A press shop moves car-body panels from die to die on a transfer press. It needs a pneumatic gripper that clamps the turned flange of a panel. The shop runs the presses and pays for repairs, so its own fitter must be able to change worn parts with hand tools. A dropped panel wrecks a die: the grip must hold when the air fails, and the press control must know whether a sheet is in the jaws. Stray panels strike the gripper's flanks near the jaws, at places that differ from press to press.

The maker is a small machine shop for press automation. New tooling may cost €25,000 in all, and one fitter builds each unit with hand tools and an arbor press.

| Item | Target or limit |
| --- | --- |
| Volume | 1,000 a year |
| Price aim | €600 |
| Sheet | 0.5 to 1.5 mm steel, oiled |
| Clamp force | 500 N or more on each jaw at 6 bar |
| Panel load on one jaw | up to 1,334 N |
| Panel share carried | 5 kg at 20 m/s² |
| Opening | front jaw 50°, resettable to 85°; rear jaw 0° |
| Time to open or close | 0.25 s |
| Air | 2 to 7 bar, two G1/8 ports |
| Surroundings | −30 to 82 °C, drawing oil, scale |
| Signal | 24 V DC, four-pin M12 plug |
| Mass | 1.5 kg |
| Space, with the jaws at any opening | 200 long, 95 wide, 125 mm high |
| Flank protection | can be set 10 mm or more forward |
| Mounting (existing) | four M8 on 30.5 × 73 mm, two 8 mm dowels 73 mm apart |
| Grip point (existing) | 143.5 mm from the mounting face, 27 mm above the pattern's centre |

## Design

**What the grip has to withstand**

A 5 kg share at 20 m/s² plus gravity pulls with 5 × 29.8 = 149 N. Two jaws at 500 N hold only 100 N on oiled sheet at a friction of 0.1, but 200 N at 0.2. The contact faces therefore need teeth.

The grip point lies 27 mm above the pivot, so 500 N asks for 13.5 N m at each jaw. The panel may load one jaw with 1,334 N. A self-locking drive can pinch harder than that, so the structure's load has to come from the drive.

**Holding without air**

A closing spring is the obvious answer. At 2 bar, though, a 32 mm piston opens with only 161 N, and the spring would have to be weaker than that. A toggle locks at one position, and sheet from 0.5 to 1.5 mm moves that position. I choose a cam slot in each jaw with a shallow ramp, which locks over a range.

One piston pulls a cross pin away from the pivot to close. Two bushings on the pin run in the jaws' slots, and two sliders on the same pin run in the body's walls. The ramp rises at 4.6°, a slope of 0.0805. Friction at a bushing's bore counts 6/9.25 = 0.65 times. The jaws push the pin in opposite directions, and the sliders take that couple with 17.6/35.5 = 0.50 of the bushing force. The lock holds if 1.15 times the friction exceeds 0.0805, which means a friction of 0.07 or more.

**Why the rear jaw also turns**

A rear jaw fixed to the body would be simpler, but the front jaw would then have to make the whole gap. Over the same travel its ramp would need about 9°, and the lock would need a friction near 0.1. Greased steel does not promise that. So both jaws share the gap on the ramp, and the rear jaw's slot then returns to the axis. It stands at 0° when fully open and dips by less than 2° on the way.

**Bore and clamp force**

At 6 bar a 32 mm bore with a 10 mm rod pulls 435 N. At a friction of 0.1 each bushing presses with 435/2/(0.0805 + 0.115) = 1,110 N. On 1.5 mm sheet the pin stands 25.5 mm from the pivot, so the tip gets 1,110 × 25.5/27 = 1,050 N. With a dry 0.15 it still gets 810 N; a 25 mm bore would fall to 460 N.

To open, the piston pushes with 483 N. At 0.15 the lock resists with about 160 N.

At 7 bar and a friction of 0.08 the pinch can reach 1,470 × 36.1/27 = 1,970 N. I size the jaws for 2,000 N, which is also more than the panel's 1,334 N taken alone.

**Pins, bushings and jaws**

The 6 mm driver pin bends between bushing and slider: 730 N × 10.1 mm, on the side with the thicker wall, over 21.2 mm³ gives about 350 MPa. It and the 8 mm pivot pin are bought hardened dowels.

A 9.25 mm bushing on 6.3 mm of ramp reaches a contact pressure of about 1,350 MPa. The bushings are therefore 100Cr6 at 60 HRC, and the jaws are 42CrMo4 with hardened cam slots. The sliders are phosphor bronze. They are 11 mm across flats, too wide to wander into the 9.5 mm cam slots.

Jaw A fits in a block of 112 × 73 × 20 mm, or 1.3 kg of steel, and weighs under 0.34 kg finished. Milling it from solid would turn three quarters of the steel into chips. At a thousand a year the price aim points to investment casting, with only the seats, holes and cam slot machined. Jaw B, the tips and the stop block are cast too. Four wax dies and one pad mould are all the moulding tools needed.

The tips are separate because they wear first. Each sits in a notch under one M8 screw, reached with the jaws open. The teeth fall away by 2.5° from a 6.4 mm middle band. Each jaw turns about 1.6° at most on rated sheet, so the middle rows always bear.

**A body that is also the cylinder**

The body is the largest piece. In steel it would weigh nearly three times as much and use up most of the mass limit, so it is 6061-T6. The bore is cut straight into it and hard anodised, which saves a liner. A bolted flange would save bar stock but add a joint that knocks can loosen, so the 16 mm flange is milled in one with the body. A cast body would spend tooling money and risk porous walls at 7 bar.

Both ports are underneath. The closing port feeds the rod end directly. The opening air runs back through a drilled passage, whose two mouths are shut with brass plugs. Through the 3 mm feeds the air moves at 804 × 100/7.07 = 11 m/s for a piston speed of 100 mm/s, so they do not choke it.

**Stopping the front jaw**

A steel block with a urethane pad sits in one of two slots in jaw A and lands on a fin of jaw B. The inner slot gives 50°, the outer 85°. Moving one M6 screw changes the setting.

**Flanks that get hit**

Hardened C45 plates, 2.7 mm thick, cover the front of both walls. They also shut in the pivot pin and the sliders, and the sensor cover stops the driver pin's far end, so none of these needs a clip. Long screw slots let the near plate move 14 mm forward and the far one 13 mm. They are laser cut, so their outlines need no tooling.

**Knowing that a sheet is there**

A sensor at the tips would sit where panels strike. Instead the driver pin's far end turns a small steel lever under a cover. Empty, the piston runs home. Rated sheet stops it 2.8 to 10.6 mm short, and there the lever's flag faces a potted inductive switch. The switch brings its own M12 plug, so the clamp has no wiring; lead and hoses belong to the press.

**Building and repairing it**

1. Press in the passage plugs and the rod seal on the arbor press, which also fits the lever's hub and pivot; hand tools do the rest.
2. Pass the rod in from the jaw end. Screw on the piston from the rear, then fit the bore plug and its retaining ring.
3. Set in the jaws, with tips and stop block already on them, and push in the pivot pin.
4. Add the driver pin, and pass bushings and sliders in through the guide slots.
5. Screw on the plates, then the sensor cover. A 3 mm pin through index holes holds the lever meanwhile.

Tips, stop, plates, sliders and bushings can be changed from the front and sides. The piston seal needs the clamp off its mounting.

**Check against the brief**

- Clamp force: met by calculation, 810 N against 500 N with a dry cam at the thickest sheet, before seal and pivot friction.
- Panel load: jaws sized for 2,000 N; a stress of about 210 MPa is an estimate. To be tested, with shocks and with pinch and panel load together (3,334 N, so about 350 MPa by the same estimate).
- 5 kg share: 200 N against 149 N if the teeth give 0.2. To be tested.
- Sheet range: to be tested, and the lock with it.
- Hold without air: missed, since the lock depends on a friction of 0.07 and so on the grease. The 0.08 reckoned with above leaves too little margin against a dropped panel, so before release a pilot-operated check valve must be added at the closing port to trap the air. The model lacks it. Still to be worked out are the valve's type and size, and a pilot line from the opening side that can unseat it at 2 bar against air trapped at 7 bar. It adds cost, and must be vented before repairs.
- Opening: met, 50° and 85°; rear jaw 0° at both ends, with about 1° of play when open. At 85° the pad lands only 0.3 mm before the piston's stroke ends, so the tolerances from cam to pad must be added up before release.
- Time: 0.20 s to 50° and 0.23 s to 85° at 100 mm/s. To be tested.
- Ports, mounting and grip point: met, with two G1/8; four M8 on 30.5 × 73 mm and 8 mm dowels 73 mm apart; and 102.3 + 41.2 = 143.5 mm from the mounting face, 27 mm up.
- Air: missed at 2 bar with the full share, as a dry cam's 810 × 2/6 = 270 N on each jaw holds only 108 N against 149 N at a friction of 0.2. The fitting instructions must therefore call for a pressure switch in the press's closing line, set so that the press lifts no panel below 4 bar, a limit the press shop has yet to accept. There 810 × 4/6 = 540 N on each jaw holds 216 N; the grip test has to confirm or raise the limit.
- Temperature: met at the top for the switch, by rating. The switch is one for −40 to 85 °C, perhaps at a higher price, since one rated to 70 °C would fall 12 °C short and the press control could miss a panel. NBR and FKM bear 82 °C too, but common urethanes only about 80 °C, so the pads' grade must be chosen for it. The check valve, too, must be one made for −30 to 82 °C. Common FKM stiffens below about −20 °C, so the rod seal must change to a low-temperature grade. Cold sealing is to be tested.
- Drawing oil and scale: the seals' rubbers resist mineral oil. The rod has no wiper, so wear by scale is to be tested, and a wiper added if the seal suffers.
- Signal: 24 V and M12 met; switching point to be tested.
- Mass: met, about 1.3 kg, which leaves 0.2 kg for the check valve.
- Space: met without the check valve, about 176 × 84 × 111 mm of the 200 × 95 × 125 mm allowed, over the front jaw's whole swing to 85°. Whether the valve fits under the body is still to be checked.
- Flank protection: met, 13 mm at the lesser side against 10 mm.
- Repair with hand tools: met for the parts changed from the front and sides. The rod seal is a press fit deep in the bore, so changing it is to be tested.
- Price: not costed, and still to be reckoned against €600. Cast jaws, laser-cut plates, bought pins and the bore in the body serve it.
- Volume and tooling: suited to 1,000 a year; the dies are not costed, and quotes for them and the pad mould must be set against €25,000.

Two weak spots remain. Sheet beyond about 1.6 mm rests on the knee of jaw A's slot, whose wall has a radius of only 1.5 mm, and wears it. The switch still signals there, so it gives no warning, and the clamp's label must name 1.5 mm as the thickest sheet. The far plate can also be clamped slightly askew, which leaves the driver pin little clearance: nominally 0.3 mm a side where the slot is 7 mm wide, and 0.46 mm where it widens to 8 mm. Whether the tolerances of plate, screws and pin fit into that is still to be worked out.

design.py (build123d, millimetres) builds the pieces and their assembly, and ends with product, the parts list, where each made piece names the folder of its shop programs. Its other words: bodies: what moves as one, the first standing still; joins: how the copies of a body hold; joints: a tree, each at 0 in the pose drawn; holds_by: the pair that keeps a setting, or hand, or load; flexible: thin and springy; stops: copies that meet at the end of a range; loops: pins that close a linkage; followers: pushed along until they touch; order: each copy with the way it comes from, and how far; show: about six seconds of the product at work; stands: false if it is held, hung or bolted down; mounted: what a wall, door or bench holds; along: threaded on before the wire is fixed; pushed: stays until it is moved on; part_of: the larger machine; yearly: how many are made in a year; spec: the ratings, loads, sizes and flows of such a product; drives: what moves each axis; tools: tool points with their payload. Part 1 of 2:

FILE: design.py
"""Pneumatic sheet metal clamp: 32 bore, flange jaws (50 and 0 degrees), one-piece rear flange, panel sensor.

The clamp's own frame has its origin where the jaw pivot crosses the bore's axis: x toward the flange,
y along the pivot pin toward the sensor, z toward the tips."""
from math import acos, atan2, cos, degrees, hypot, radians, sin, tan

from build123d import *


# Body
BODY_H = 48.5
NEAR_Y, FAR_Y = -25.4, 21.0
REAR_X = 102.3
FLANGE_H, FLANGE_W, FLANGE_T = 88.9, 50.8, 16.0
MOUNT_PITCH_Y, MOUNT_PITCH_Z = 30.5, 73.0
MOUNT_D, DOWEL_D = 9.0, 8.0  # clearance for M8, and ISO 8734 dowels
YOKE_GAP, YOKE_FLOOR_X, YOKE_R = 24.6, 51.8, 5.2
YOKE_H, YOKE_STEP_X, YOKE_STEP_R = 43.0, 24.3, 12.0
NOSE_X, NOSE_H, NOSE_BEVEL_X, NOSE_R = -14.2, 28.0, -4.2, 4.0
GUIDE_W, GUIDE_FROM, GUIDE_TO, GUIDE_R = 11.1, 6.4, 43.0, 2.6  # slots for the sliders; the jaw bushings go in through them
LEAD_IN, SEAL_LEAD_ANGLE = 0.4, 30.0
HARDCOAT = 0.03  # what the coat takes off the width of the pivot holes and guide slots

# Cylinder
BORE_D, BORE_FLOOR_X = 32.0, 57.8
SEAT_D, SEAT_DEPTH, SEAT_LEAD = 34.0, 7.8, 0.3  # the lead-in takes the O-ring out of the ring groove
RELIEF_D, RELIEF_X = 33.2, 91.7  # the cross passage opens here, where the piston seal passes unsqueezed
RING_GROOVE_D, RING_GROOVE_W, RING_LAND = 35.7, 1.6, 2.6  # DIN 472 ring 34 x 1.5
RING_T, RING_W, RING_GAP = 1.5, 3.3, 5.0
ROD_D, ROD_HOLE_D = 10.0, 10.2
ROD_SEAL_D, ROD_SEAL_W, ROD_SEAL_SUNK = 18.0, 4.5, 0.1  # pressed into an open counterbore in the bore's floor
PORT_X, PORT_PITCH = 62.3, 26.4  # two G1/8 ports (ISO 16030) in the underside
PORT_D, PORT_PITCH_THREAD, PORT_THREAD, PORT_DRILL, PORT_DEPTH = 9.728, 0.907, 6.5, 8.8, 8.0
FEED_D, FEED_OFFSET, FEED_DEPTH = 3.0, 2.5, 13.5  # from the underside, through each port's floor
PASSAGE_Z, PASSAGE_D, PASSAGE_DEPTH = -14.3, 3.9, 37.8
CROSS_X, CROSS_DEPTH = 93.7, 19.0
STOPPER_D, STOPPER_L, STOPPER_TIGHT, STOPPER_SUNK, REAMER_ROOM = 4.0, 3.5, 0.03, 0.3, 0.6

# Piston group and bore plug
PISTON_D, SKIRT_L, PISTON_HOME_X = 31.8, 7.3, 91.8  # home: its rear face lies on the plug
PISTON_GROOVE_D, PISTON_GROOVE_W, PISTON_SEAL_W, SEAL_SQUEEZE = 24.0, 3.25, 3.0, 0.4
SOCKET_DEPTH, PISTON_SINK_D = 5.0, 11.6  # the countersink takes an ISO 10642 M5 head 0.2 under the face
ROD_RING, ROD_RING_ROOM_D, ROD_RING_ROOM_T = (5.5, 1.0), 7.7, 0.75  # the O-ring between the socket's floor and the rod's end
SHOCK_OUT_D, SHOCK_IN_D, SHOCK_T, SPIGOT_L, SHOCK_LIP = 28.0, 20.0, 3.0, 2.0, 0.35
PLUG_D, PLUG_BOSS_D, PLUG_GROOVE_D, PLUG_GROOVE_W, PLUG_END_PLAY, PLUG_EDGE = 33.9, 20.0, 31.6, 1.9, 0.1, 0.1
PLUG_RING = (31.5, 1.5)
DRIVER_D, DRIVER_T, DRIVER_BACK, DRIVER_NOSE, DRIVER_R = 13.0, 10.3, 7.5, 5.5, 4.0
ROD_THREAD, ROD_DRILLED, ROD_CENTRE_D, ROD_LEAD = 13.5, 16.5, 5.6, 1.0

# Pins and cam
PIVOT_D, PIVOT_L, PIN_D, PIN_L, PIN_PLAY = 8.0, 45.0, 6.0, 60.0, 0.03
PIN_CLOSED_X, PIN_OPEN_X = 34.9, 12.4  # the driver pin where the empty tips meet, and at the bore's front end
OVERTRAVEL = 1.2  # air draws the piston this much further, into the play and spring of the jaws
BUSHING_D, BUSHING_L, BUSHING_EDGE, CAM_W, CAM_EDGE = 9.25, 7.0, 0.3, 9.5, 0.25
SLIDER_D, SLIDER_FLATS, SLIDER_END_PLAY = 12.7, 11.0, 0.15  # wider each way than the cam slots, so that the jaws' flanks keep them out
# The ramps keep one slope to the pin's travel. They grip sheet of 0.5 to 1.5 with the bushings short of the knees and, at a friction of 0.07 or more, hold it if the air fails.
LOCK_ANGLE, LOCK_L, LOCK_R, CAM_KNEE_R = 4.6, 10.5, 350.0, 6.25
CAM_KNEE_TURN, CAM_SWING = 58.5, [(18.5, 42.0), (14.0, 43.0)]  # radius and turn of two arcs; the pressure angle is 73 degrees at most
CLOSED_OVERRUN, OPEN_OVERRUN = 2.0, 0.3
OPENING, WIDE_OPENING = 50.0, 85.0  # with the stop block in its inner and its outer seat
STROKE = 19.2  # the pin's travel to 50 degrees, with the bushing in the middle of its play

# Jaws
FLANK_OUT, FLANK_IN, HUB_D, HUB_GAP, TAIL_X = 12.15, 5.6, 13.0, 0.1, 47.3
GRIP_X, GRIP_Z, SEAT_GAP = -41.2, 27.0, 27.0
SEAT_W, SEAT_L, LIP_H, A_TOP, B_TOP = 16.0, 19.18, 4.0, 40.3, 39.0
A_FRONT_X, A_BOTTOM, A_BOW_R, A_THROAT_Z, A_THROAT_R, A_TAIL_TOP = -64.5, -32.3, 41.0, -7.3, 16.0, 13.2
A_BEVEL_X, A_SPINE_W, A_BOW_Y, A_FLANK_X = -59.0, 10.0, -5.0, -30.0
A_BOW_END_X, A_ROOT_R, A_WEB_Y = -8.8, 8.0, 1.2  # the thick bow runs on round the throat, and a web ties it to the hub
B_BACK_X, B_TAIL_TOP, B_CHIN_Z = -16.7, 22.5, 15.0
FIN_ANGLE, FIN_ROOT, FIN_L = 55.0, 14.0, 61.7  # the anvil for the stop
CAST_R = 0.8

# Stop block
STOP_SCREW = (-26.3, -17.5)
WIDE_PAD_RADIUS, FIN_YIELD = 44.5, 1.2  # the outer seat leaves the bow's inner rim whole, and allows for the degrees of play in jaw B's cam
STOP_W, STOP_T, STOP_BACK, STOP_PLAY, STOP_FLOOR_Y, STOP_SLOT_R = 12.0, 8.6, 12.5, 0.4, -3.2, 3.2
STOP_TEETH, STOP_TOOTH = 4, 2.0
PAD_T, DOVETAIL_NECK, DOVETAIL_HEAD, DOVETAIL_L = 6.0, 4.0, 6.0, 2.5

# Tips
TIP_W, TIP_L, TIP_H, TIP_LEG, TIP_CHANNEL = 22.9, 19.0, 13.5, 3.3, 16.15
CROWN_W, CROWN_ANGLE = 6.4, 2.5  # the teeth fall away to both ends, so that the middle rows bear on sheet of every thickness
TIP_FACE_W, TIP_SHOULDER = 18.6, 7.2
TEETH, TOOTH_PITCH, TOOTH_DEPTH, TOOTH_ANGLE, TOOTH_ROOT = 6, 3.2, 2.0, 60.0, 0.3
TIP_HOLE_D, TIP_BORE_D, TIP_FLOOR = 8.5, 13.5, 6.4

# Impact plates
PLATE_T, PLATE_SLOT_W, PLATE_SLIDE, NEAR_PLATE_SLIDE, PLATE_R, PLATE_EDGE_R = 2.7, 6.6, 13.0, 14.0, 6.0, 0.5
KNURLS, KNURL_DEPTH, KNURL_L = 40, 0.15, 4.5  # on the heads of the plate screws
SCREW_X, SCREW_PITCH_X, SCREW_PITCH_Z = 3.3, 17.8, 25.4
PLATE_FRONT_X, NEAR_PLATE_H, NEAR_SHOULDER_X = -15.7, 46.8, 39.3
TONGUE_W, TONGUE_ROOT_X, TONGUE_END_X = 12.4, 49.8, 62.5
FAR_PLATE_H, FAR_SHOULDER_X = 42.6, 17.5
FAR_TONGUE_W, FAR_TONGUE_ROOT_X, FAR_TONGUE_END_X, FAR_HEEL_X, PIN_SLOT_W = 17.0, 28.0, 58.0, 40.0, 7.0
FAR_GUIDE_W = 6.4  # ISO 273 fine: the lower slot lines the far plate up on its two screws
PIN_ROOM_W = 8.0  # behind the last screw the middle slot widens, so that a plate clamped askew in its screws' play clears the driver pin

# Sensor
COVER_W, COVER_TOP, COVER_REAR_X, COVER_CURL_R, COVER_EDGE = 18.5, 29.5, 69.8, 7.0, 0.35
COVER_NOSE_X, COVER_NOSE_Z, COVER_CREST_X = -6.5, 21.8, 5.0
COVER_STEP_X, COVER_STEP_NEAR, COVER_STEP_FAR = 52.0, 1.5, 2.0
WINDOW_TOP, WINDOW_Z = 22.0, 15.6
COVER_WALL, COVER_ROOM_X, COVER_CHIN, COVER_R = 4.0, 62.0, (13.5, -5.5), 3.2
COVER_SCREWS, COVER_SLIDE = [(39.3, 20.15), (47.0, -20.15)], 2.0
TARGET_PIVOT = (14.5, 19.0)
STUD_HEAD_D, STUD_HEAD_H = 13.0, 7.5
STUD_SEAT_D, STUD_TIGHT, STUD_D, STUD_PROUD, CLIP_GROOVE_D, CLIP_T = 6.0, 0.03, 3.96, 1.0, 3.2, 0.6
TARGET_T, TARGET_EYE_D, TARGET_HOLE_D, TARGET_SLOT_W, TARGET_ARM_W = 3.0, 9.8, 6.0, 6.2, 12.2
SLEEVE_D, SLEEVE_L, SLEEVE_BORE, SLEEVE_TIGHT, SLEEVE_EDGE = 8.0, 8.0, 4.0, 0.02, 0.2  # the target's hub keeps the flag within 0.25 of its plane
FLAG_LEAD, FLAG_TRAIL, FLAG_ROOT, FLAG_FROM, FLAG_TO = 22.5, 46.0, 36.0, 39.0, 45.8  # two angles and three radii
# A pin through the index holes of cover and target holds the lever while the cover goes on, and finds the cover's setting, with the tips touching.
INDEX_D, INDEX_RADIUS, INDEX_ANGLE = 3.0, 36.0, 28.0
SWITCH_L, SWITCH_W, SWITCH_TOP = 16.5, 12.0, 27.5
SWITCH_H, SENSE_AT, SENSE_D, SENSE_L, M12_L = 52.5, (55.3, 3.3), 5.0, 2.3, 12.0
SWITCH_SCREWS, SWITCH_GRIP = [(65.6, 6.0), (65.6, -15.0)], 9.0

LABEL_L, LABEL_W, LABEL_T, LABEL_R, LABEL_Y, LABEL_XS = 40.0, 12.7, 0.15, 2.0, -4.2, (60.7, 75.0)

# Worked out from the sizes
AXIS_Z = FLANGE_H / 2
FLANGE_X = REAR_X - FLANGE_T
PLATE_SCREWS = [(SCREW_X, SCREW_PITCH_Z / 2), (SCREW_X, -SCREW_PITCH_Z / 2), (SCREW_X + SCREW_PITCH_X, -SCREW_PITCH_Z / 2)]
MOUNT_HOLES = [(i * MOUNT_PITCH_Y / 2, k * MOUNT_PITCH_Z / 2) for i in (-1, 1) for k in (-1, 1)]
DOWEL_HOLES = [(0, k * MOUNT_PITCH_Z / 2) for k in (-1, 1)]
OPEN_Y, CLOSE_Y = [(NEAR_Y + FAR_Y + k * PORT_PITCH) / 2 for k in (-1, 1)]
PORTS = [(PORT_X, OPEN_Y), (PORT_X, CLOSE_Y)]
FEEDS = [(PORT_X + FEED_OFFSET, OPEN_Y), (PORT_X - FEED_OFFSET, CLOSE_Y)]
PLUG_FACE_X = REAR_X - RING_LAND - RING_GROOVE_W
PLUG_T, PLUG_L = SEAT_DEPTH - RING_LAND - RING_GROOVE_W - PLUG_END_PLAY, PLUG_FACE_X - PISTON_HOME_X
ROD_SEAL_X = BORE_FLOOR_X - ROD_SEAL_SUNK - ROD_SEAL_W
PISTON_L, PISTON_REAR_X, PIN_HOME_X = SKIRT_L + SPIGOT_L, PISTON_HOME_X - OVERTRAVEL, PIN_CLOSED_X + OVERTRAVEL
BODY_PIVOT_D, CAM_PLAY = PIVOT_D + PIN_PLAY + HARDCOAT, CAM_W - BUSHING_D
ROD_L = PISTON_REAR_X - PISTON_L + SOCKET_DEPTH - PIN_CLOSED_X
BUSHING_Y, SLIDER_Y = YOKE_GAP / 2 - BUSHING_L, YOKE_GAP / 2 + SLIDER_END_PLAY
NEAR_SLIDER_L, FAR_SLIDER_L = -NEAR_Y - SLIDER_Y - SLIDER_END_PLAY, FAR_Y - SLIDER_Y - SLIDER_END_PLAY
SEAT_A_X, SEAT_B_X = GRIP_X - SEAT_GAP / 2, GRIP_X + SEAT_GAP / 2
SEAT_LOW, SEAT_HIGH = GRIP_Z - SEAT_L / 2, GRIP_Z + SEAT_L / 2
COVER_Y = FAR_Y + COVER_W
ROOM_Y = COVER_Y - COVER_WALL
SWITCH_Y = COVER_Y - COVER_STEP_FAR
TARGET_Y = ROOM_Y - STUD_PROUD - 0.1
TARGET_LEAN = degrees(atan2(-TARGET_PIVOT[1], PIN_CLOSED_X - TARGET_PIVOT[0]))
PAD_LINE = 180 + (180 - FIN_ANGLE - OPENING)  # the radial line that the pad's face lies on when closed
STOP_REACH = STOP_SCREW[0] * sin(radians(PAD_LINE)) - STOP_SCREW[1] * cos(radians(PAD_LINE))
CENTRED_UP = (Align.CENTER, Align.CENTER, Align.MIN)
CENTRED_DOWN = (Align.CENTER, Align.CENTER, Align.MAX)


def polar(radius, angle, start=(0, 0)):
    return start[0] + radius * cos(radians(angle)), start[1] + radius * sin(radians(angle))


INDEX_AT = polar(INDEX_RADIUS, INDEX_ANGLE + TARGET_LEAN, TARGET_PIVOT)
WIDE_LINE = PAD_LINE - (WIDE_OPENING - OPENING - FIN_YIELD)
STOP_SEATS = [(STOP_SCREW, PAD_LINE + 90), (polar(STOP_REACH, WIDE_LINE - 90, polar(WIDE_PAD_RADIUS, WIDE_LINE)), WIDE_LINE + 90)]


def side(y):
    """The plane at y, drawn in x and z; it faces the near side."""
    return Plane.XZ.offset(-y)


def rounded(corners, plane=Plane.XY):
    """A face from its corners (u, v, radius)."""
    with BuildSketch() as shape:
        Polygon(*[c[:2] for c in corners], align=None)
        for u, v, radius in corners:
            if radius:
                fillet(shape.vertices().sort_by_distance((u, v, 0))[0], radius)
    face = shape.faces()[0]
    return plane * (face if face.normal_at().Z > 0 else -face)


def mirrored(upper):
    """The corners of an outline that is symmetric about its first axis."""
    return upper + [(u, -v, r) for u, v, r in reversed(upper)]


def half_section(points):
    """The face (radius, z) that a turned piece is revolved from."""
    return rounded([(r, z, 0) for r, z in points], Plane.XZ)


def drilled(d, depth, angle=140):
    """The room that a drill leaves along -z, with its point."""
    with BuildPart() as room:
        revolve(half_section([(0, 0), (d / 2, 0), (d / 2, -depth), (0, -depth - d / 2 / tan(radians(angle / 2)))]), Axis.Z)
    return room.part


# ---------------------------------------------------------------- body

def yoke_outline():
    """The body seen from the side, without the flange; the walls step down in a hollow curve."""
    drop = (BODY_H - YOKE_H) / 2
    run = (YOKE_STEP_R**2 - (YOKE_STEP_R - drop) ** 2) ** 0.5
    with BuildSketch() as outline:
        add(rounded(mirrored([(NOSE_X, NOSE_H / 2, NOSE_R), (NOSE_BEVEL_X, YOKE_H / 2, NOSE_R), (YOKE_STEP_X - run, YOKE_H / 2, 0),
                              (YOKE_STEP_X, YOKE_H / 2, 0), (YOKE_STEP_X, BODY_H / 2, 0), (FLANGE_X, BODY_H / 2, 0)])))
        with Locations((YOKE_STEP_X - run / 2, 0)):
            Rectangle(run, BODY_H)
        with Locations(*[(YOKE_STEP_X - run, k * (YOKE_H / 2 + YOKE_STEP_R)) for k in (-1, 1)]):
            Circle(YOKE_STEP_R, mode=Mode.SUBTRACT)
    return outline.faces()[0]


def guide_outline():
    return rounded(mirrored([(GUIDE_FROM, GUIDE_W / 2, GUIDE_R), (GUIDE_TO, GUIDE_W / 2, GUIDE_R)]))


def bore_section():
    """Radius against x from the yoke to the rear face: rod passage, seat of the rod seal, bore, relief, plug seat, ring groove."""
    hole, seal, bore, relief, seat, ring = [d / 2 for d in (ROD_HOLE_D, ROD_SEAL_D, BORE_D, RELIEF_D, SEAT_D, RING_GROOVE_D)]
    step, slope = REAR_X - SEAT_DEPTH, tan(radians(SEAL_LEAD_ANGLE))
    return [(YOKE_FLOOR_X, 0), (YOKE_FLOOR_X, hole), (ROD_SEAL_X, hole), (ROD_SEAL_X, seal), (BORE_FLOOR_X - LEAD_IN / slope, seal), (BORE_FLOOR_X, seal + LEAD_IN),
            (BORE_FLOOR_X, bore), (RELIEF_X - (relief - bore) / slope, bore), (RELIEF_X, relief), (step, relief), (step, seat),
            (PLUG_FACE_X - SEAT_LEAD / slope, seat), (PLUG_FACE_X, seat + SEAT_LEAD), (PLUG_FACE_X, ring), (REAR_X - RING_LAND, ring), (REAR_X - RING_LAND, seat),
            (REAR_X - LEAD_IN, seat), (REAR_X, seat + LEAD_IN), (REAR_X, 0)]


def make_body():
    rear, under = Plane.YZ.offset(REAR_X), Plane((0, 0, -BODY_H / 2), x_dir=(1, 0, 0), z_dir=(0, 0, -1))
    with BuildPart() as body:
        extrude(side(FAR_Y) * yoke_outline(), FAR_Y - NEAR_Y, dir=(0, -1, 0))
        with Locations((REAR_X - FLANGE_T / 2, 0, 0)):
            Box(FLANGE_T, FLANGE_W, FLANGE_H)
        # yoke
        extrude(rounded(mirrored([(NOSE_X, YOKE_GAP / 2, 0), (YOKE_FLOOR_X, YOKE_GAP / 2, YOKE_R)])), BODY_H, both=True, mode=Mode.SUBTRACT)
        extrude(side(0) * guide_outline(), FLANGE_W, both=True, mode=Mode.SUBTRACT)
        with BuildSketch(side(0)):
            Circle(BODY_PIVOT_D / 2)
            with Locations(*PLATE_SCREWS):
                Circle(6 / 2)
        extrude(amount=FLANGE_W, both=True, mode=Mode.SUBTRACT)
        with BuildSketch(side(FAR_Y)):
            with Locations(*COVER_SCREWS):
                Circle(5 / 2)
        extrude(amount=FAR_Y, mode=Mode.SUBTRACT)
        chamfer(body.edges().filter_by(GeomType.CIRCLE).filter_by(lambda e: abs(e.radius - BODY_PIVOT_D / 2) < PIN_PLAY and e.is_closed and e.arc_center.Y in (NEAR_Y, FAR_Y)), LEAD_IN)
        # cylinder
        revolve(rounded([(x, r, 0) for x, r in bore_section()]), Axis.X, mode=Mode.SUBTRACT)
        # flange holes
        with BuildSketch(rear):
            with Locations(*MOUNT_HOLES):
                Circle(MOUNT_D / 2)
            with Locations(*DOWEL_HOLES):
                Circle(DOWEL_D / 2)
        extrude(amount=-FLANGE_T, mode=Mode.SUBTRACT)
        # ports: the closing one feeds the rod end, the opening one a passage back to the cap end
        with Locations(under):
            with Locations(*[(x, -y) for x, y in PORTS]):
                Cylinder(PORT_D / 2, PORT_THREAD, align=CENTRED_DOWN, mode=Mode.SUBTRACT)
                Cylinder(PORT_DRILL / 2, PORT_DEPTH, align=CENTRED_DOWN, mode=Mode.SUBTRACT)
            for (x, y), depth in zip(FEEDS, (BODY_H / 2 + PASSAGE_Z, FEED_DEPTH)):
                with Locations((x, -y)):
                    add(drilled(FEED_D, depth), mode=Mode.SUBTRACT)
        for plane, at, d, depth in ((rear, (OPEN_Y, PASSAGE_Z), PASSAGE_D, PASSAGE_DEPTH), (side(NEAR_Y), (CROSS_X, PASSAGE_Z), FEED_D, CROSS_DEPTH)):
            with Locations(plane * Location(at)):
                add(drilled(d, depth), mode=Mode.SUBTRACT)
                Cylinder(PASSAGE_D / 2, STOPPER_L + STOPPER_SUNK + REAMER_ROOM, align=CENTRED_DOWN, mode=Mode.SUBTRACT)
                Cylinder(STOPPER_D / 2, STOPPER_L + STOPPER_SUNK, align=CENTRED_DOWN, mode=Mode.SUBTRACT)
    return body.part


def make_passage_plug():
    r = (STOPPER_D + STOPPER_TIGHT) / 2
    with BuildPart() as plug:
        revolve(half_section([(0, 0), (r - 0.3, 0), (r, 0.8), (r, STOPPER_L - 0.3), (r - 0.3, STOPPER_L), (0, STOPPER_L)]), Axis.Z)
    return plug.part


# ---------------------------------------------------------------- cylinder

def make_bore_plug():
    """z = 0 is the outer face; the boss stops the piston and leaves the air a way behind it."""
    with BuildPart() as plug:
        Cylinder(PLUG_D / 2, PLUG_T, align=CENTRED_UP)
        chamfer(plug.edges().filter_by(GeomType.CIRCLE), PLUG_EDGE)
        Cylinder(PLUG_BOSS_D / 2, PLUG_L, align=CENTRED_UP)
        chamfer(plug.edges().sort_by(Axis.Z)[-1], LEAD_IN)
        with BuildSketch(Plane.XY.offset(PLUG_T / 2)):
            Circle(PLUG_D / 2)
            Circle(PLUG_GROOVE_D / 2, mode=Mode.SUBTRACT)
        extrude(amount=PLUG_GROOVE_W / 2, both=True, mode=Mode.SUBTRACT)
    return plug.part


def make_piston():
    """z = 0 is the rear face; the rod's socket lies in the undercut spigot that keeps the shock pad."""
    with BuildPart() as piston:
        Cylinder(PISTON_D / 2, SKIRT_L, align=CENTRED_UP)
        chamfer(piston.edges().filter_by(GeomType.CIRCLE), LEAD_IN)
        with BuildSketch(Plane.XY.offset(SKIRT_L / 2)):
            Circle(PISTON_D / 2)
            Circle(PISTON_GROOVE_D / 2, mode=Mode.SUBTRACT)
        extrude(amount=PISTON_GROOVE_W / 2, both=True, mode=Mode.SUBTRACT)
        root, lip = SHOCK_IN_D / 2, SHOCK_IN_D / 2 + SHOCK_LIP
        revolve(half_section([(0, SKIRT_L), (root, SKIRT_L), (lip, PISTON_L - LEAD_IN), (lip - LEAD_IN, PISTON_L), (0, PISTON_L)]), Axis.Z)
        with Locations((0, 0, PISTON_L)):
            CounterSinkHole((ROD_D + PIN_PLAY) / 2, (ROD_D + PIN_PLAY) / 2 + 0.3, SOCKET_DEPTH, 90)
            Hole(ROD_RING_ROOM_D / 2, SOCKET_DEPTH + ROD_RING_ROOM_T)
        with Locations(-Plane.XY):
            CounterSinkHole(5.5 / 2, PISTON_SINK_D / 2, counter_sink_angle=90)
    return piston.part


def make_rod():
    """z = 0 is the driver pin's axis, which runs along y; the piston's end is at +z."""
    head, rod, eye = DRIVER_D / 2, ROD_D / 2, (PIN_D + PIN_PLAY) / 2
    with BuildPart() as piece:
        revolve(rounded([(0, -DRIVER_NOSE, 0), (head, -DRIVER_NOSE, DRIVER_R), (head, DRIVER_BACK, 0), (rod, DRIVER_BACK + head - rod, 0),
                         (rod, ROD_L - ROD_LEAD, 0), (rod - LEAD_IN, ROD_L, 0), (0, ROD_L, 0)], Plane.XZ), Axis.Z)
        Box(DRIVER_D, DRIVER_T, 2 * ROD_L, mode=Mode.INTERSECT)
        with Locations(side(-DRIVER_T / 2), -side(DRIVER_T / 2)):
            CounterSinkHole(eye, eye + BUSHING_EDGE, DRIVER_T, 90)
        with Locations((0, 0, ROD_L)):
            CounterSinkHole(5 / 2, ROD_CENTRE_D / 2, ROD_THREAD, 90)
            add(drilled(4.2, ROD_DRILLED), mode=Mode.SUBTRACT)
    return piece.part


def bushing(d, length):
    with BuildPart() as piece:
        Cylinder(d / 2, length, align=CENTRED_UP)
        Hole((PIN_D + PIN_PLAY) / 2)
        chamfer(piece.edges().filter_by(GeomType.CIRCLE), BUSHING_EDGE)
    return piece.part


def make_jaw_bushing():
    return bushing(BUSHING_D, BUSHING_L)


def slider(length):
    with BuildPart() as piece:
        add(bushing(SLIDER_D, length))
        Box(SLIDER_FLATS, SLIDER_FLATS, length, align=CENTRED_UP, mode=Mode.INTERSECT)
    return piece.part


def make_near_slider():
    return slider(NEAR_SLIDER_L)


def make_far_slider():
    return slider(FAR_SLIDER_L)


# ---------------------------------------------------------------- jaws

def locking_ramp(hand):
    """From the slot's closed end to its knee; hand is 1 for jaw A and -1 for jaw B. The line lies off the axis by half the play: closed, the bushing bears on its wall."""
    closed = (PIN_CLOSED_X, hand * CAM_PLAY / 2)
    with BuildLine() as way:
        start = Line(polar(OVERTRAVEL + CLOSED_OVERRUN, hand * LOCK_ANGLE, closed), closed)
        ramp = JernArc(start @ 1, start % 1, LOCK_R, -hand * degrees(LOCK_L / LOCK_R))
    return way.edges(), ramp @ 1, ramp % 1


def cam_line_a():
    """The driver pin's way through jaw A: the locking ramp, a knee, and the swing to the wide opening."""
    ramp, end, way_on = locking_ramp(1)
    with BuildLine() as way:
        add(ramp)
        arc = JernArc(end, way_on, CAM_KNEE_R, CAM_KNEE_TURN)
        for radius, turn in CAM_SWING:
            arc = JernArc(arc @ 1, arc % 1, radius, -turn)
    return way.wire()


def cam_line_b():
    """The pin's way through jaw B: the ramp, then back to the axis, so that the jaw dips and returns. Its knee offsets the start of jaw A's, and so draws out the lock."""
    ramp, end, way_on = locking_ramp(-1)
    rise, dip = atan2(way_on.Y, -way_on.X), end.Y + CAM_PLAY / 2
    fall = degrees(acos((1 + cos(rise) - dip / CAM_KNEE_R) / 2))
    with BuildLine() as way:
        add(ramp)
        knee = JernArc(end, way_on, CAM_KNEE_R, degrees(rise) + fall)
        foot = JernArc(knee @ 1, knee % 1, CAM_KNEE_R, -fall)
        Line(foot @ 1, (PIN_OPEN_X - OPEN_OVERRUN, -CAM_PLAY / 2))
    return way.wire()


def cam_slot(line):
    with BuildSketch() as slot:
        SlotArc(line, CAM_W)
    return slot.faces()[0]


def stop_slot(screw, heading):
    half = (STOP_W + STOP_PLAY) / 2
    return Location(screw, heading) * rounded(mirrored([(-STOP_BACK - 2, half, STOP_SLOT_R), (STOP_REACH + STOP_SLOT_R, half, STOP_SLOT_R)]))


def tip_seat(seat_x):
    """The notch between the two lips that takes a tip."""
    toward = 1 if seat_x < GRIP_X else -1
    with BuildPart() as notch:
        with Locations((seat_x + toward * LIP_H, 0, GRIP_Z)):
            Box(2 * LIP_H, YOKE_GAP, SEAT_L)
    return notch.part


def cast_edges(form):
    """The sharp edges of a jaw's form, which the die rounds."""
    def sharp(edge):
        first, second = [f.normal_at(edge @ 0.5) for f in form.faces() if any(edge.is_same(e) for e in f.edges())]
        return first.get_angle(second) > 40
    return form.edges().filter_by(sharp)


def hub_root(form, y):
    return form.edges().filter_by(GeomType.CIRCLE).filter_by(lambda e: e.is_closed and abs(e.arc_center.Y - y) < 0.01)


def jaw_room(outline, floor_y):
    """What is taken off the near side of jaw A, with a cast radius at its floor."""
    with BuildPart() as room:
        extrude(side(floor_y) * outline, YOKE_GAP, dir=(0, -1, 0))
        fillet(room.faces().sort_by(Axis.Y)[-1].edges(), CAST_R)
    return room.part


def jaw_a_form():
    """Jaw A without its cut features: a thin tail beside the driver, a thick bow, and the head on the centre line."""
    lip, half = SEAT_A_X + LIP_H, SEAT_W / 2
    profile = [(lip, A_TOP, 0), (A_BEVEL_X + 0.5, A_TOP, 2), (A_FRONT_X, A_TOP - 5, 2), (A_FRONT_X, A_BOTTOM, A_BOW_R), (-7, A_BOTTOM, 20),
               (26, -23, 30), (TAIL_X, -9, 10), (TAIL_X, A_TAIL_TOP, 9), (-12, A_TAIL_TOP, 8), (-14, A_THROAT_Z, A_ROOT_R), (lip, A_THROAT_Z, A_THROAT_R)]
    far_blend = [(A_FRONT_X, half, 0), (lip + 3, half, 10), (A_FLANK_X, FLANK_OUT, 10), (A_FLANK_X + 5, FLANK_OUT, 0), (A_FLANK_X + 5, YOKE_GAP, 0), (A_FRONT_X, YOKE_GAP, 0)]
    near_blend = [(-half, SEAT_LOW, 0), (-half, SEAT_LOW - 5, 20), (A_BOW_Y, A_THROAT_Z + 2, 20), (A_BOW_Y, -FIN_L, 0), (-YOKE_GAP, -FIN_L, 0), (-YOKE_GAP, SEAT_LOW, 0)]
    bevels = mirrored([(A_FRONT_X, A_SPINE_W / 2, 0), (A_BEVEL_X, half, 0), (A_BEVEL_X + 11, half + 6, 0), (FIN_L, half + 6, 0)])
    hub, behind = HUB_D / 2, [(A_BOW_END_X, -FIN_L, 0), (FIN_L, -FIN_L, 0), (FIN_L, A_TOP, 0), (-22, A_TOP, 0)]
    beside_tail = rounded([(-22, hub, 0), (0, hub, 0), (0, -hub, 0), (A_BOW_END_X, -hub, 2.5), *behind]) - Circle(hub)
    beside_web = rounded([(-22, 12, 5), (A_BOW_END_X, 0, 8), *behind])
    rooms = [jaw_room(beside_tail, FLANK_IN), jaw_room(beside_web, A_WEB_Y)]
    with BuildPart() as jaw:
        extrude(rounded(profile, side(FLANK_OUT)), FLANK_OUT + half)
        extrude(rounded(far_blend), FIN_L, both=True, mode=Mode.SUBTRACT)
        extrude(rounded(near_blend, Plane.YZ), -A_FRONT_X, both=True, mode=Mode.SUBTRACT)
        with Locations((A_FLANK_X, A_BOW_Y, 0)):  # behind the throat the bow passes jaw B
            Box(2 * FIN_L, SEAT_W, 2 * FIN_L, align=(Align.MIN, Align.MAX, Align.CENTER), mode=Mode.SUBTRACT)
        fillet(cast_edges(jaw.part), CAST_R)
        extrude(rounded(bevels), FIN_L, both=True, mode=Mode.INTERSECT)
        add(rooms, mode=Mode.SUBTRACT)
        with BuildSketch(side(A_WEB_Y)):
            Circle(hub - LEAD_IN)
        extrude(amount=A_WEB_Y - HUB_GAP / 2)
    return jaw.part


def jaw_b_form():
    """Jaw B without its cut features: a flat tail with the fin, and a rib that carries the head to the centre line."""
    lip, half = SEAT_B_X - LIP_H, SEAT_W / 2
    profile = [(lip, B_TOP, 0), (lip, B_CHIN_Z, 0), (-15, B_CHIN_Z, 4), (-10.5, 7, 6), (-10.5, -11.5, 9), (*polar(FIN_ROOT, -FIN_ANGLE), 4),
               (*polar(FIN_L, -FIN_ANGLE), 4.5), (42, -25, 30), (TAIL_X, 0, 30), (43, B_TAIL_TOP, 6), (3, B_TAIL_TOP, 14), (-15, B_TOP, 3)]
    plan = [(lip, -half, 0), (-24, -half, 0), (-7, -FLANK_OUT, 0), (TAIL_X, -FLANK_OUT, 0), (TAIL_X, -FLANK_IN, 0), (-11, -FLANK_IN, 5),
            (B_BACK_X, -0.5, 2), (B_BACK_X, half, 0), (lip, half, 0)]
    with BuildPart() as jaw:
        extrude(rounded(profile, side(half)), FLANK_OUT + half)
        extrude(rounded(plan), FIN_L, both=True, mode=Mode.INTERSECT)
        fillet(cast_edges(jaw.part), CAST_R)
        with BuildSketch(side(-HUB_GAP / 2)):
            Circle(HUB_D / 2)
        extrude(amount=FLANK_IN)
        fillet(hub_root(jaw.part, -FLANK_IN), CAST_R)
    return jaw.part


def jaw(form, seat_x, cam_line, flank_y, stop_seats=()):
    slot = cam_slot(cam_line)
    with BuildPart() as piece:
        add(form)
        add(tip_seat(seat_x), mode=Mode.SUBTRACT)
        extrude(side(0) * slot, YOKE_GAP, both=True, mode=Mode.SUBTRACT)
        flank = piece.faces().filter_by(Plane.XZ).filter_by_position(Axis.Y, flank_y - 0.01, flank_y + 0.01).sort_by(SortBy.AREA)[-1]
        chamfer(flank.inner_wires()[0].edges(), CAM_EDGE)
        with BuildSketch(side(0)):
            Circle((PIVOT_D + PIN_PLAY) / 2)
            for screw, _ in stop_seats:
                with Locations(screw):
                    Circle(6 / 2)
        extrude(amount=YOKE_GAP, both=True, mode=Mode.SUBTRACT)
        chamfer(piece.edges().filter_by(GeomType.CIRCLE).filter_by(lambda e: e.is_closed and abs(e.radius - PIVOT_D / 2) < PIN_PLAY), LEAD_IN)
        for screw, heading in stop_seats:
            extrude(side(STOP_FLOOR_Y) * stop_slot(screw, heading), SEAT_W, dir=(0, -1, 0), mode=Mode.SUBTRACT)
        with BuildSketch(Plane.YZ.offset(GRIP_X)):
            with Locations((0, GRIP_Z)):
                Circle(8 / 2)
        extrude(amount=-GRIP_X, both=True, mode=Mode.SUBTRACT)
    return piece.part


def make_jaw_a():
    return jaw(jaw_a_form(), SEAT_A_X, cam_line_a(), FLANK_OUT, STOP_SEATS)


def make_jaw_b():
    return jaw(jaw_b_form(), SEAT_B_X, cam_line_b(), -FLANK_OUT)


def make_tip(channel=TIP_CHANNEL, seat=0.0, stock=0.0):
    """z = 0 lies on the jaw's seat, and the legs straddle the jaw; the face is crowned along y. stock: what is left on the teeth for grinding."""
    top, high = TOOTH_ROOT / 2 + TOOTH_DEPTH * tan(radians(TOOTH_ANGLE / 2)), TIP_H + stock
    grooves = [(k - (TEETH - 2) / 2) * TOOTH_PITCH for k in range(TEETH - 1)]
    right = [(channel / 2, seat, 0), (channel / 2, -TIP_LEG, 0), (TIP_W / 2, -TIP_LEG, 0.5), (TIP_W / 2, TIP_SHOULDER, 1), (TIP_FACE_W / 2, TIP_H, 0), (TIP_FACE_W / 2, high + 1, 0)]
    crown = [(TIP_L, -TIP_H, 0), (TIP_L, high - (TIP_L - CROWN_W / 2) * tan(radians(CROWN_ANGLE)), 0), (CROWN_W / 2, high, 0)]
    with BuildPart() as tip:
        extrude(rounded(right + [(-u, v, r) for u, v, r in reversed(right)], Plane.XZ), TIP_L / 2, both=True)
        extrude(rounded(crown + [(-u, v, r) for u, v, r in reversed(crown)], Plane.YZ), TIP_W, both=True, mode=Mode.INTERSECT)
        for plane in (Plane.XZ, Plane.YZ):
            with BuildSketch(plane):
                with Locations(*[(u, TIP_H) for u in grooves]):
                    Polygon((-top, 1), (-top, 0), (-TOOTH_ROOT / 2, -TOOTH_DEPTH), (TOOTH_ROOT / 2, -TOOTH_DEPTH), (top, 0), (top, 1), align=None)
            extrude(amount=TIP_W, both=True, mode=Mode.SUBTRACT)
        with Locations((0, 0, high)):
            CounterBoreHole(TIP_HOLE_D / 2, TIP_BORE_D / 2, high - TIP_FLOOR)
    return tip.part


def stop_outline():
    """About the screw, with the pad toward +x: a dovetail for the pad at one end, steps at the other."""
    half, face, rise = STOP_W / 2, STOP_REACH - PAD_T, STOP_W / STOP_TEETH
    dovetail = mirrored([(face, half, 0), (face, DOVETAIL_NECK / 2, 0.4), (face + DOVETAIL_L, DOVETAIL_HEAD / 2, 0.5)])
    steps = [(-STOP_BACK + (STOP_TEETH - 1 - k) * STOP_TOOTH, -half + (k + j) * rise, 0.5) for k in range(STOP_TEETH) for j in (0, 1)]
    return rounded(dovetail + steps)


def make_stop_block():
    with BuildPart() as block:
        extrude(stop_outline(), STOP_T)
        Hole(6.6 / 2)
    return block.part


def make_stop_pad():
    with BuildPart() as pad:
        extrude(rounded(mirrored([(STOP_REACH - PAD_T, STOP_W / 2, 0), (STOP_REACH, STOP_W / 2, 0.8)])), STOP_T)
        extrude(stop_outline(), STOP_T, mode=Mode.SUBTRACT)
    return pad.part


# ---------------------------------------------------------------- impact plates

def impact_plate(corners, slots):
    """Drawn in the clamp's x and z; slots are (from, to, z, width)."""
    with BuildPart() as plate:
        extrude(rounded(corners), PLATE_T)
        fillet(plate.edges().filter_by(Axis.Z, reverse=True), PLATE_EDGE_R)
        with BuildSketch():
            for start, end, z, width in slots:
                with Locations(((start + end) / 2, z)):
                    SlotCenterToCenter(end - start, width)
        extrude(amount=PLATE_T, mode=Mode.SUBTRACT)
    return plate.part


def make_near_plate():
    end = SCREW_X + SCREW_PITCH_X + NEAR_PLATE_SLIDE
    return impact_plate(mirrored([(PLATE_FRONT_X, NEAR_PLATE_H / 2, PLATE_R), (NEAR_SHOULDER_X, NEAR_PLATE_H / 2, PLATE_R),
                                  (TONGUE_ROOT_X, TONGUE_W / 2, PLATE_R), (TONGUE_END_X, TONGUE_W / 2, PLATE_R)]),
                        [(SCREW_X, end, k * SCREW_PITCH_Z / 2, PLATE_SLOT_W) for k in (-1, 1)])


def make_far_plate():
    """Cut back round the sensor cover's bosses; the rims of its middle slot still trap slider and pivot pin."""
    half, tongue, last_screw = FAR_PLATE_H / 2, FAR_TONGUE_W / 2, SCREW_X + SCREW_PITCH_X
    corners = [(PLATE_FRONT_X, half, PLATE_R), (FAR_SHOULDER_X, half, 3), (FAR_TONGUE_ROOT_X, tongue, 3), (FAR_TONGUE_END_X, tongue, PLATE_R),
               (FAR_TONGUE_END_X, -tongue, PLATE_R), (FAR_HEEL_X, -tongue, 2), (FAR_HEEL_X, -half, 3), (PLATE_FRONT_X, -half, PLATE_R)]
    return impact_plate(corners, [(SCREW_X, SCREW_X + PLATE_SLIDE, SCREW_PITCH_Z / 2, PLATE_SLOT_W),
                                  (SCREW_X, last_screw + PLATE_SLIDE, -SCREW_PITCH_Z / 2, FAR_GUIDE_W),
                                  (PIN_OPEN_X, last_screw, 0, PIN_SLOT_W), (last_screw, PIN_HOME_X + PLATE_SLIDE, 0, PIN_ROOM_W)])


# ---------------------------------------------------------------- sensor

def cover_outline():
    half, (chin_x, chin_z) = BODY_H / 2, COVER_CHIN
    return rounded([(COVER_NOSE_X - 1.5, COVER_NOSE_Z, 0.8), (0.3, COVER_NOSE_Z, 2), (3.5, half, COVER_R), (8.5, half, COVER_R), (8.5, 16, 3),
                    (chin_x, 12, 6), (chin_x, chin_z, 3), (28, chin_z, 6), (28, -half, 4), (COVER_REAR_X, -half, 4),
                    (COVER_REAR_X, COVER_TOP, COVER_CURL_R), (COVER_CREST_X, COVER_TOP, 4)])


def cover_room():
    """The target's room: open to the front and, as a sight window under the curl, to the rear; it leaves a boss at each screw."""
    half, (upper, lower) = BODY_H / 2, COVER_SCREWS
    boss, under = 5.5, 3.9
    return rounded([(3.5, half, 0), (upper[0] - boss, half, COVER_R), (upper[0] - boss, upper[1] - 4.5, 2), (upper[0] + boss, upper[1] - 4.5, 2),
                    (upper[0] + boss, half, COVER_R), (COVER_ROOM_X, half, COVER_R), (COVER_ROOM_X + 4, WINDOW_TOP, 2),
                    (COVER_REAR_X + 5, WINDOW_TOP, 0), (COVER_REAR_X + 5, WINDOW_Z, 0), (COVER_ROOM_X, WINDOW_Z, 1),
                    (COVER_ROOM_X, lower[1] + under, 6), (lower[0] - boss + 0.5, lower[1] + under, 4), (lower[0] - boss + 0.5, -half - 5, 0), (3.5, -half - 5, 0)])


def cover_slab(y, width, edge, up_to):
    """The cover's outline from y toward the body, with its edges broken, as far back as x = up_to."""
    with BuildPart() as slab:
        extrude(side(y) * cover_outline(), width)
        if edge:
            chamfer(slab.edges().filter_by(Axis.Y, reverse=True), edge)
        if up_to < COVER_REAR_X:
            split(bisect_by=Plane.YZ.offset(up_to), keep=Keep.BOTTOM)
    return slab.part


def make_sensor_cover():
    narrow = COVER_W - COVER_STEP_NEAR - COVER_STEP_FAR
    with BuildPart() as cover:
        add(cover_slab(COVER_Y, COVER_W, COVER_EDGE, COVER_STEP_X))
        add(cover_slab(SWITCH_Y, narrow, COVER_EDGE, COVER_REAR_X))
        add(cover_slab(SWITCH_Y, narrow, 0, COVER_STEP_X + COVER_R))  # the chamfer stops short of the step
        extrude(side(ROOM_Y) * cover_room(), COVER_W, mode=Mode.SUBTRACT)
        with BuildSketch(side(COVER_Y)):
            with Locations(*COVER_SCREWS):
                SlotCenterToCenter(COVER_SLIDE, 5.3)
            with Locations(TARGET_PIVOT):
                Circle(STUD_SEAT_D / 2)
            with Locations(*SWITCH_SCREWS):
                Circle(3 / 2)
        extrude(amount=COVER_W, mode=Mode.SUBTRACT)
        with BuildSketch(side(COVER_Y)):
            with Locations(SENSE_AT):
                Circle((SENSE_D + 0.2) / 2)
            with Locations(INDEX_AT):
                Circle(INDEX_D / 2)
        extrude(amount=COVER_WALL, mode=Mode.SUBTRACT)
    return cover.part


def make_target():
    """A lever about its pivot, with the driver pin's slot along +x.

    Empty, air draws the piston home and the flag stands off the switch; the rated sheet, 0.5 to 1.5, stops it 2.8 to 10.6 short of home, where the flag faces the switch.
    """
    near, far = TARGET_PIVOT[1] - 0.5, hypot(PIN_HOME_X - TARGET_PIVOT[0], TARGET_PIVOT[1]) + 1
    half, eye = TARGET_ARM_W / 2, TARGET_EYE_D / 2
    flag = [polar(FLAG_FROM, FLAG_LEAD), polar(FLAG_TO, FLAG_LEAD), polar(FLAG_TO, FLAG_TRAIL), polar(FLAG_ROOT, FLAG_TRAIL)]
    rim = polar(FLAG_TO / cos(radians(FLAG_TRAIL - FLAG_LEAD) / 2), (FLAG_LEAD + FLAG_TRAIL) / 2)
    corners = [(0, -eye, 0), (near - 4, -half, 10), (far + half + 1, -half, 5), (*polar(FLAG_FROM, FLAG_LEAD / 2), 20), *[(*corner, 1) for corner in flag[:2]],
               (*rim, FLAG_FROM), *[(*corner, 1) for corner in flag[2:]], (far, half, 3), (near - 4, half, 10), (0, eye, 0)]
    with BuildPart() as target:
        extrude(rounded(corners), TARGET_T)
        Cylinder(eye, TARGET_T, align=CENTRED_UP)
        with BuildSketch():
            Circle(TARGET_HOLE_D / 2)
            with Locations(((near + far) / 2, 0)):
                SlotCenterToCenter(far - near, TARGET_SLOT_W)
            with Locations(polar(INDEX_RADIUS, INDEX_ANGLE)):
                Circle(INDEX_D / 2)
        extrude(amount=TARGET_T, mode=Mode.SUBTRACT)
    return target.part


def make_target_hub():
    """z = 0 is the end that is pressed into the lever, up to the shoulder."""
    with BuildPart() as hub:
        Cylinder((TARGET_HOLE_D + SLEEVE_TIGHT) / 2, TARGET_T, align=CENTRED_UP)
        with Locations((0, 0, TARGET_T)):
            Cylinder(SLEEVE_D / 2, SLEEVE_L - TARGET_T, align=CENTRED_UP)
        Hole(SLEEVE_BORE / 2)
        rims = hub.edges().filter_by(GeomType.CIRCLE).group_by(Axis.Z)
        chamfer(rims[0] + rims[-1], SLEEVE_EDGE)
    return hub.part


STUD_SHOULDER = COVER_WALL + STUD_PROUD
STUD_GROOVE = STUD_SHOULDER + SLEEVE_L + 0.2
STUD_L = STUD_GROOVE + 2


def make_target_pivot():
    """z = 0 is the underside of the head."""
    with BuildPart() as stud:
        Cylinder(STUD_HEAD_D / 2, STUD_HEAD_H, align=CENTRED_DOWN)
        chamfer(stud.edges().sort_by(Axis.Z)[0], 0.5)
        Cylinder((STUD_SEAT_D + STUD_TIGHT) / 2, STUD_SHOULDER, align=CENTRED_UP)
        chamfer(stud.edges().sort_by(Axis.Z)[-1], 0.3)
        Cylinder(STUD_D / 2, STUD_L, align=CENTRED_UP)
        chamfer(stud.edges().sort_by(Axis.Z)[-1], 0.3)
        with BuildSketch(Plane.XY.offset(STUD_GROOVE)):  # DIN 6799 groove
            Circle(STUD_D / 2)
            Circle(CLIP_GROOVE_D / 2, mode=Mode.SUBTRACT)
        extrude(amount=CLIP_T + 0.05, mode=Mode.SUBTRACT)
    return stud.part


# ---------------------------------------------------------------- bought parts

def make_switch():
    """Potted inductive switch: the sensing nose looks into the cover, and the M12 x 1 plug (IEC 61076-2-101) points down."""
    middle = (COVER_STEP_X + 0.3 + SWITCH_L / 2, SWITCH_Y + SWITCH_W / 2)
    with BuildPart() as switch:
        with Locations((*middle, SWITCH_TOP)):
            Box(SWITCH_L, SWITCH_W, SWITCH_H, align=CENTRED_DOWN)
        fillet(switch.edges(), 0.4)
        with Locations(side(SWITCH_Y) * Location(SENSE_AT)):
            Cylinder(SENSE_D / 2, SENSE_L, align=CENTRED_UP)
        with Locations(*[Location((x, SWITCH_Y + SWITCH_W, z), (-90, 0, 0)) for x, z in SWITCH_SCREWS]):
            CounterBoreHole(3.2 / 2, 5.7 / 2, SWITCH_W - SWITCH_GRIP)
        with Locations((middle[0], middle[1] + 0.2, SWITCH_TOP - SWITCH_H + 1)):
            Cylinder(12 / 2, M12_L + 1, align=CENTRED_DOWN)
        with BuildSketch(Plane.XY.offset(SWITCH_TOP - SWITCH_H - M12_L)):
            with Locations((middle[0], middle[1] + 0.2)):
                Circle(8.4 / 2)
                with PolarLocations(2.5, 4, 45):
                    Circle(0.5, mode=Mode.SUBTRACT)
                with Locations((4.2, 0)):
                    Rectangle(1.6, 1.3, mode=Mode.SUBTRACT)
        extrude(amount=9, mode=Mode.SUBTRACT)
    return switch.part


def cap_screw(d, length, head_d, head_h, key):
    with BuildPart() as screw:
        Cylinder(head_d / 2, head_h, align=CENTRED_UP)
        Cylinder(d / 2, length, align=CENTRED_DOWN)
        rims = screw.edges().filter_by(GeomType.CIRCLE).sort_by(Axis.Z)
        chamfer([rims[0], rims[-1]], d / 10)
        with BuildSketch(Plane.XY.offset(head_h)):
            RegularPolygon(key / 2, 6, major_radius=False)
        extrude(amount=-0.55 * head_h, mode=Mode.SUBTRACT)
    return screw.part


def make_plate_screw():
    with BuildPart() as screw:
        add(cap_screw(6, 10, 10, 6, 5))
        with BuildSketch():
            with PolarLocations(10 / 2, KNURLS):
                Rectangle(KNURL_DEPTH * 2**0.5, KNURL_DEPTH * 2**0.5, rotation=45)
        extrude(amount=KNURL_L, mode=Mode.SUBTRACT)
    return screw.part

def make_piston_screw():
    with BuildPart() as screw:
        revolve(half_section([(0, 0), (5.6, 0), (2.5, -3.1), (2.5, -15.5), (2, -16), (0, -16)]), Axis.Z)
        with BuildSketch():
            RegularPolygon(3 / 2, 6, major_radius=False)
        extrude(amount=-2.3, mode=Mode.SUBTRACT)
    return screw.part


def dowel(d, length):
    with BuildPart() as pin:
        Cylinder(d / 2, length, align=CENTRED_UP)
        chamfer(pin.edges().filter_by(GeomType.CIRCLE), 0.4)
    return pin.part


def make_piston_seal():
    """Two-way seal at its free size, with the waist that lets it give."""
    inner, outer, half = PISTON_GROOVE_D / 2 - SEAL_SQUEEZE / 2, BORE_D / 2 + SEAL_SQUEEZE, PISTON_SEAL_W / 2
    flank = [(inner, half, 0.9), (inner + 1.5, half, 0.5), ((inner + outer) / 2, half - 0.7, 0.5), (outer - 1.5, half, 0.5), (outer, half, 1.2)]
    with BuildPart() as seal:
        revolve(rounded(mirrored(flank), Plane.XZ), Axis.Z)
    return seal.part


def make_rod_seal():
    """Lip seal on a rubber-covered steel case, at its free size; z = 0 is its back, and the lip points toward the pressure."""
    inner, outer, wide = ROD_D / 2, ROD_SEAL_D / 2, ROD_SEAL_W
    with BuildPart() as seal:
        revolve(half_section([(inner + 0.1, 0), (outer - 0.2, 0), (outer + 0.15, 0.8), (outer + 0.15, wide - 0.8), (outer - 0.1, wide), (outer - 1.2, wide), (outer - 1.4, wide / 2),
                              (inner + 1.6, wide / 2), (inner + 0.6, wide), (inner - 0.4, wide - 0.5)]), Axis.Z)
    return seal.part


def o_ring(bore, cord):
    with BuildPart() as ring:
        Torus((bore + cord) / 2, cord / 2)
    return ring.part


def make_shock_pad():
    with BuildPart() as pad:
        Cylinder(SHOCK_OUT_D / 2, SHOCK_T, align=CENTRED_UP)
        Hole(SHOCK_IN_D / 2)
        with BuildSketch(Plane.XY.offset(SHOCK_T)):  # notches let the air in when the pad is seated
            with PolarLocations(SHOCK_OUT_D / 2, 6):
                Rectangle(SHOCK_OUT_D / 2, 2)
        extrude(amount=-1, mode=Mode.SUBTRACT)
    return pad.part


def make_retaining_ring():
    eye = RING_GROOVE_D / 2 - 3.4
    with BuildPart() as ring:
        with BuildSketch():
            Circle(RING_GROOVE_D / 2)
            with Locations((0, 0.6)):
                Circle(RING_GROOVE_D / 2 - RING_W + 0.6, mode=Mode.SUBTRACT)
            with PolarLocations(eye, 2, 70, 80):
                Circle(2.4)
                Circle(1.25, mode=Mode.SUBTRACT)
            Rectangle(RING_GAP, RING_GROOVE_D, align=(Align.CENTER, Align.MIN), mode=Mode.SUBTRACT)
        extrude(amount=RING_T)
    return ring.part


def make_e_clip():
    with BuildPart() as clip:
        with BuildSketch():
            Circle(7 / 2)
            Circle(CLIP_GROOVE_D / 2, mode=Mode.SUBTRACT)
            Rectangle(7, 2.7, align=(Align.MIN, Align.CENTER), mode=Mode.SUBTRACT)
        extrude(amount=CLIP_T)
    return clip.part


def make_label():
    with BuildPart() as label:
        with BuildSketch():
            RectangleRounded(LABEL_W, LABEL_L, LABEL_R)
        extrude(amount=LABEL_T)
    return label.part


# ---------------------------------------------------------------- assembly

def at(x=0.0, y=0.0, z=0.0, up=(0, 0, 1), along=None):
    """A place in the clamp's frame, with the piece's z along up and its x along along."""
    return Plane((x, y, z + AXIS_Z), x_dir=along or ((0, 1, 0) if up[0] else (1, 0, 0)), z_dir=up).location


def heading(angle):
    return cos(radians(angle)), 0, sin(radians(angle))


FRONT, BACK, NEAR, FAR, UP = (-1, 0, 0), (1, 0, 0), (0, -1, 0), (0, 1, 0), (0, 0, 1)

if __name__ == "__main__":
    passage_plug, jaw_bushing, tip, label = make_passage_plug(), make_jaw_bushing(), make_tip(), make_label()
    plate_screw, cover_screw, switch_screw = make_plate_screw(), cap_screw(5, 25, 8.5, 5, 4), cap_screw(3, 16, 5.5, 3, 2.5)
    tip_screw = cap_screw(8, 16, 13, 5, 5)
    stop_place = at(STOP_SCREW[0], STOP_FLOOR_Y, STOP_SCREW[1], NEAR, heading(PAD_LINE + 90))
    plug_depth = STOPPER_L + STOPPER_SUNK
    assembly = Compound(children=[
        at() * make_body(),  # Body-1
        at(CROSS_X, NEAR_Y + plug_depth, PASSAGE_Z, NEAR) * passage_plug,  # Passage plug-1
        at(REAR_X - plug_depth, OPEN_Y, PASSAGE_Z, BACK) * passage_plug,  # Passage plug-2
        at(ROD_SEAL_X, up=BACK) * make_rod_seal(),  # Rod seal-1
        at(PIN_CLOSED_X, up=BACK, along=(0, 0, -1)) * make_rod(),  # Piston rod-1
        at(PISTON_REAR_X, up=FRONT) * make_piston(),  # Piston-1
        at(PISTON_REAR_X - SKIRT_L / 2, up=FRONT) * make_piston_seal(),  # Piston seal-1
        at(PISTON_REAR_X - SKIRT_L, up=FRONT) * make_shock_pad(),  # Shock pad-1
        at(PIN_CLOSED_X + ROD_L + ROD_RING_ROOM_T / 2, up=FRONT) * o_ring(*ROD_RING),  # Rod O-ring-1
        at(PISTON_REAR_X - 0.2, up=BACK) * make_piston_screw(),  # Piston screw-1
        at(PLUG_FACE_X, up=FRONT) * make_bore_plug(),  # Bore plug-1
        at(PLUG_FACE_X - PLUG_T / 2, up=FRONT) * o_ring(*PLUG_RING),  # Plug O-ring-1
        at(PLUG_FACE_X + 0.05, up=BACK) * make_retaining_ring(),  # Retaining ring-1
        at() * make_jaw_a(),  # Jaw A-1
        at() * make_jaw_b(),  # Jaw B-1
        at(SEAT_A_X, 0, GRIP_Z, BACK) * tip,  # Tip-1
        at(SEAT_B_X, 0, GRIP_Z, FRONT) * tip,  # Tip-2
        at(SEAT_A_X + TIP_FLOOR, 0, GRIP_Z, BACK) * tip_screw,  # Tip screw-1
        at(SEAT_B_X - TIP_FLOOR, 0, GRIP_Z, FRONT) * tip_screw,  # Tip screw-2
        stop_place * make_stop_block(),  # Stop block-1
        stop_place * make_stop_pad(),  # Stop pad-1
        stop_place * Location((0, 0, STOP_T)) * cap_screw(6, 20, 10, 6, 5),  # Stop screw-1
        at(0, (NEAR_Y + FAR_Y - PIVOT_L) / 2, 0, FAR) * dowel(PIVOT_D, PIVOT_L),  # Pivot pin-1
        at(PIN_CLOSED_X, (NEAR_Y + ROOM_Y - PIN_L) / 2, 0, FAR) * dowel(PIN_D, PIN_L),  # Driver pin-1
        at(PIN_CLOSED_X, BUSHING_Y, 0, FAR) * jaw_bushing,  # Jaw bushing-1
        at(PIN_CLOSED_X, -BUSHING_Y, 0, NEAR) * jaw_bushing,  # Jaw bushing-2
        at(PIN_CLOSED_X, SLIDER_Y, 0, FAR) * make_far_slider(),  # Far slider bushing-1
        at(PIN_CLOSED_X, -SLIDER_Y, 0, NEAR) * make_near_slider(),  # Near slider bushing-1
        at(0, NEAR_Y, 0, NEAR) * make_near_plate(),  # Near impact plate-1
        at(0, FAR_Y + PLATE_T, 0, NEAR) * make_far_plate(),  # Far impact plate-1
        *[at(x, y, z, way) * plate_screw for y, way in ((NEAR_Y - PLATE_T, NEAR), (FAR_Y + PLATE_T, FAR)) for x, z in PLATE_SCREWS],  # Plate screw
        at() * make_sensor_cover(),  # Sensor cover-1
        at(TARGET_PIVOT[0], COVER_Y, TARGET_PIVOT[1], NEAR) * make_target_pivot(),  # Target pivot-1
        at(TARGET_PIVOT[0], TARGET_Y, TARGET_PIVOT[1], NEAR, heading(TARGET_LEAN)) * make_target(),  # Sensor target-1
        at(TARGET_PIVOT[0], TARGET_Y, TARGET_PIVOT[1], NEAR) * make_target_hub(),  # Target hub-1
        at(TARGET_PIVOT[0], COVER_Y - STUD_GROOVE, TARGET_PIVOT[1], NEAR, UP) * make_e_clip(),  # Target clip-1
        at() * make_switch(),  # Switch-1
        *[at(x, SWITCH_Y + SWITCH_GRIP, z, FAR) * switch_screw for x, z in SWITCH_SCREWS],  # Switch screw
        *[at(x, COVER_Y, z, FAR) * cover_screw for x, z in COVER_SCREWS],  # Cover screw
        *[at(x, LABEL_Y, BODY_H / 2) * label for x in LABEL_XS],  # Label
    ])

STEEL, BLACK = "alloy steel 42CrMo4", "blackened steel"
GRIP = [GRIP_X, 0, GRIP_Z + AXIS_Z]
CLAMP_FORCE, PANEL_LOAD = 500, 1334
PINCH_LOAD = 2000
PLATE_SCREW_COPIES = [f"Plate screw-{k}" for k in range(1, 7)]
SLIDERS = [("far slider", SLIDER_Y + FAR_SLIDER_L / 2), ("near slider", -SLIDER_Y - NEAR_SLIDER_L / 2)]
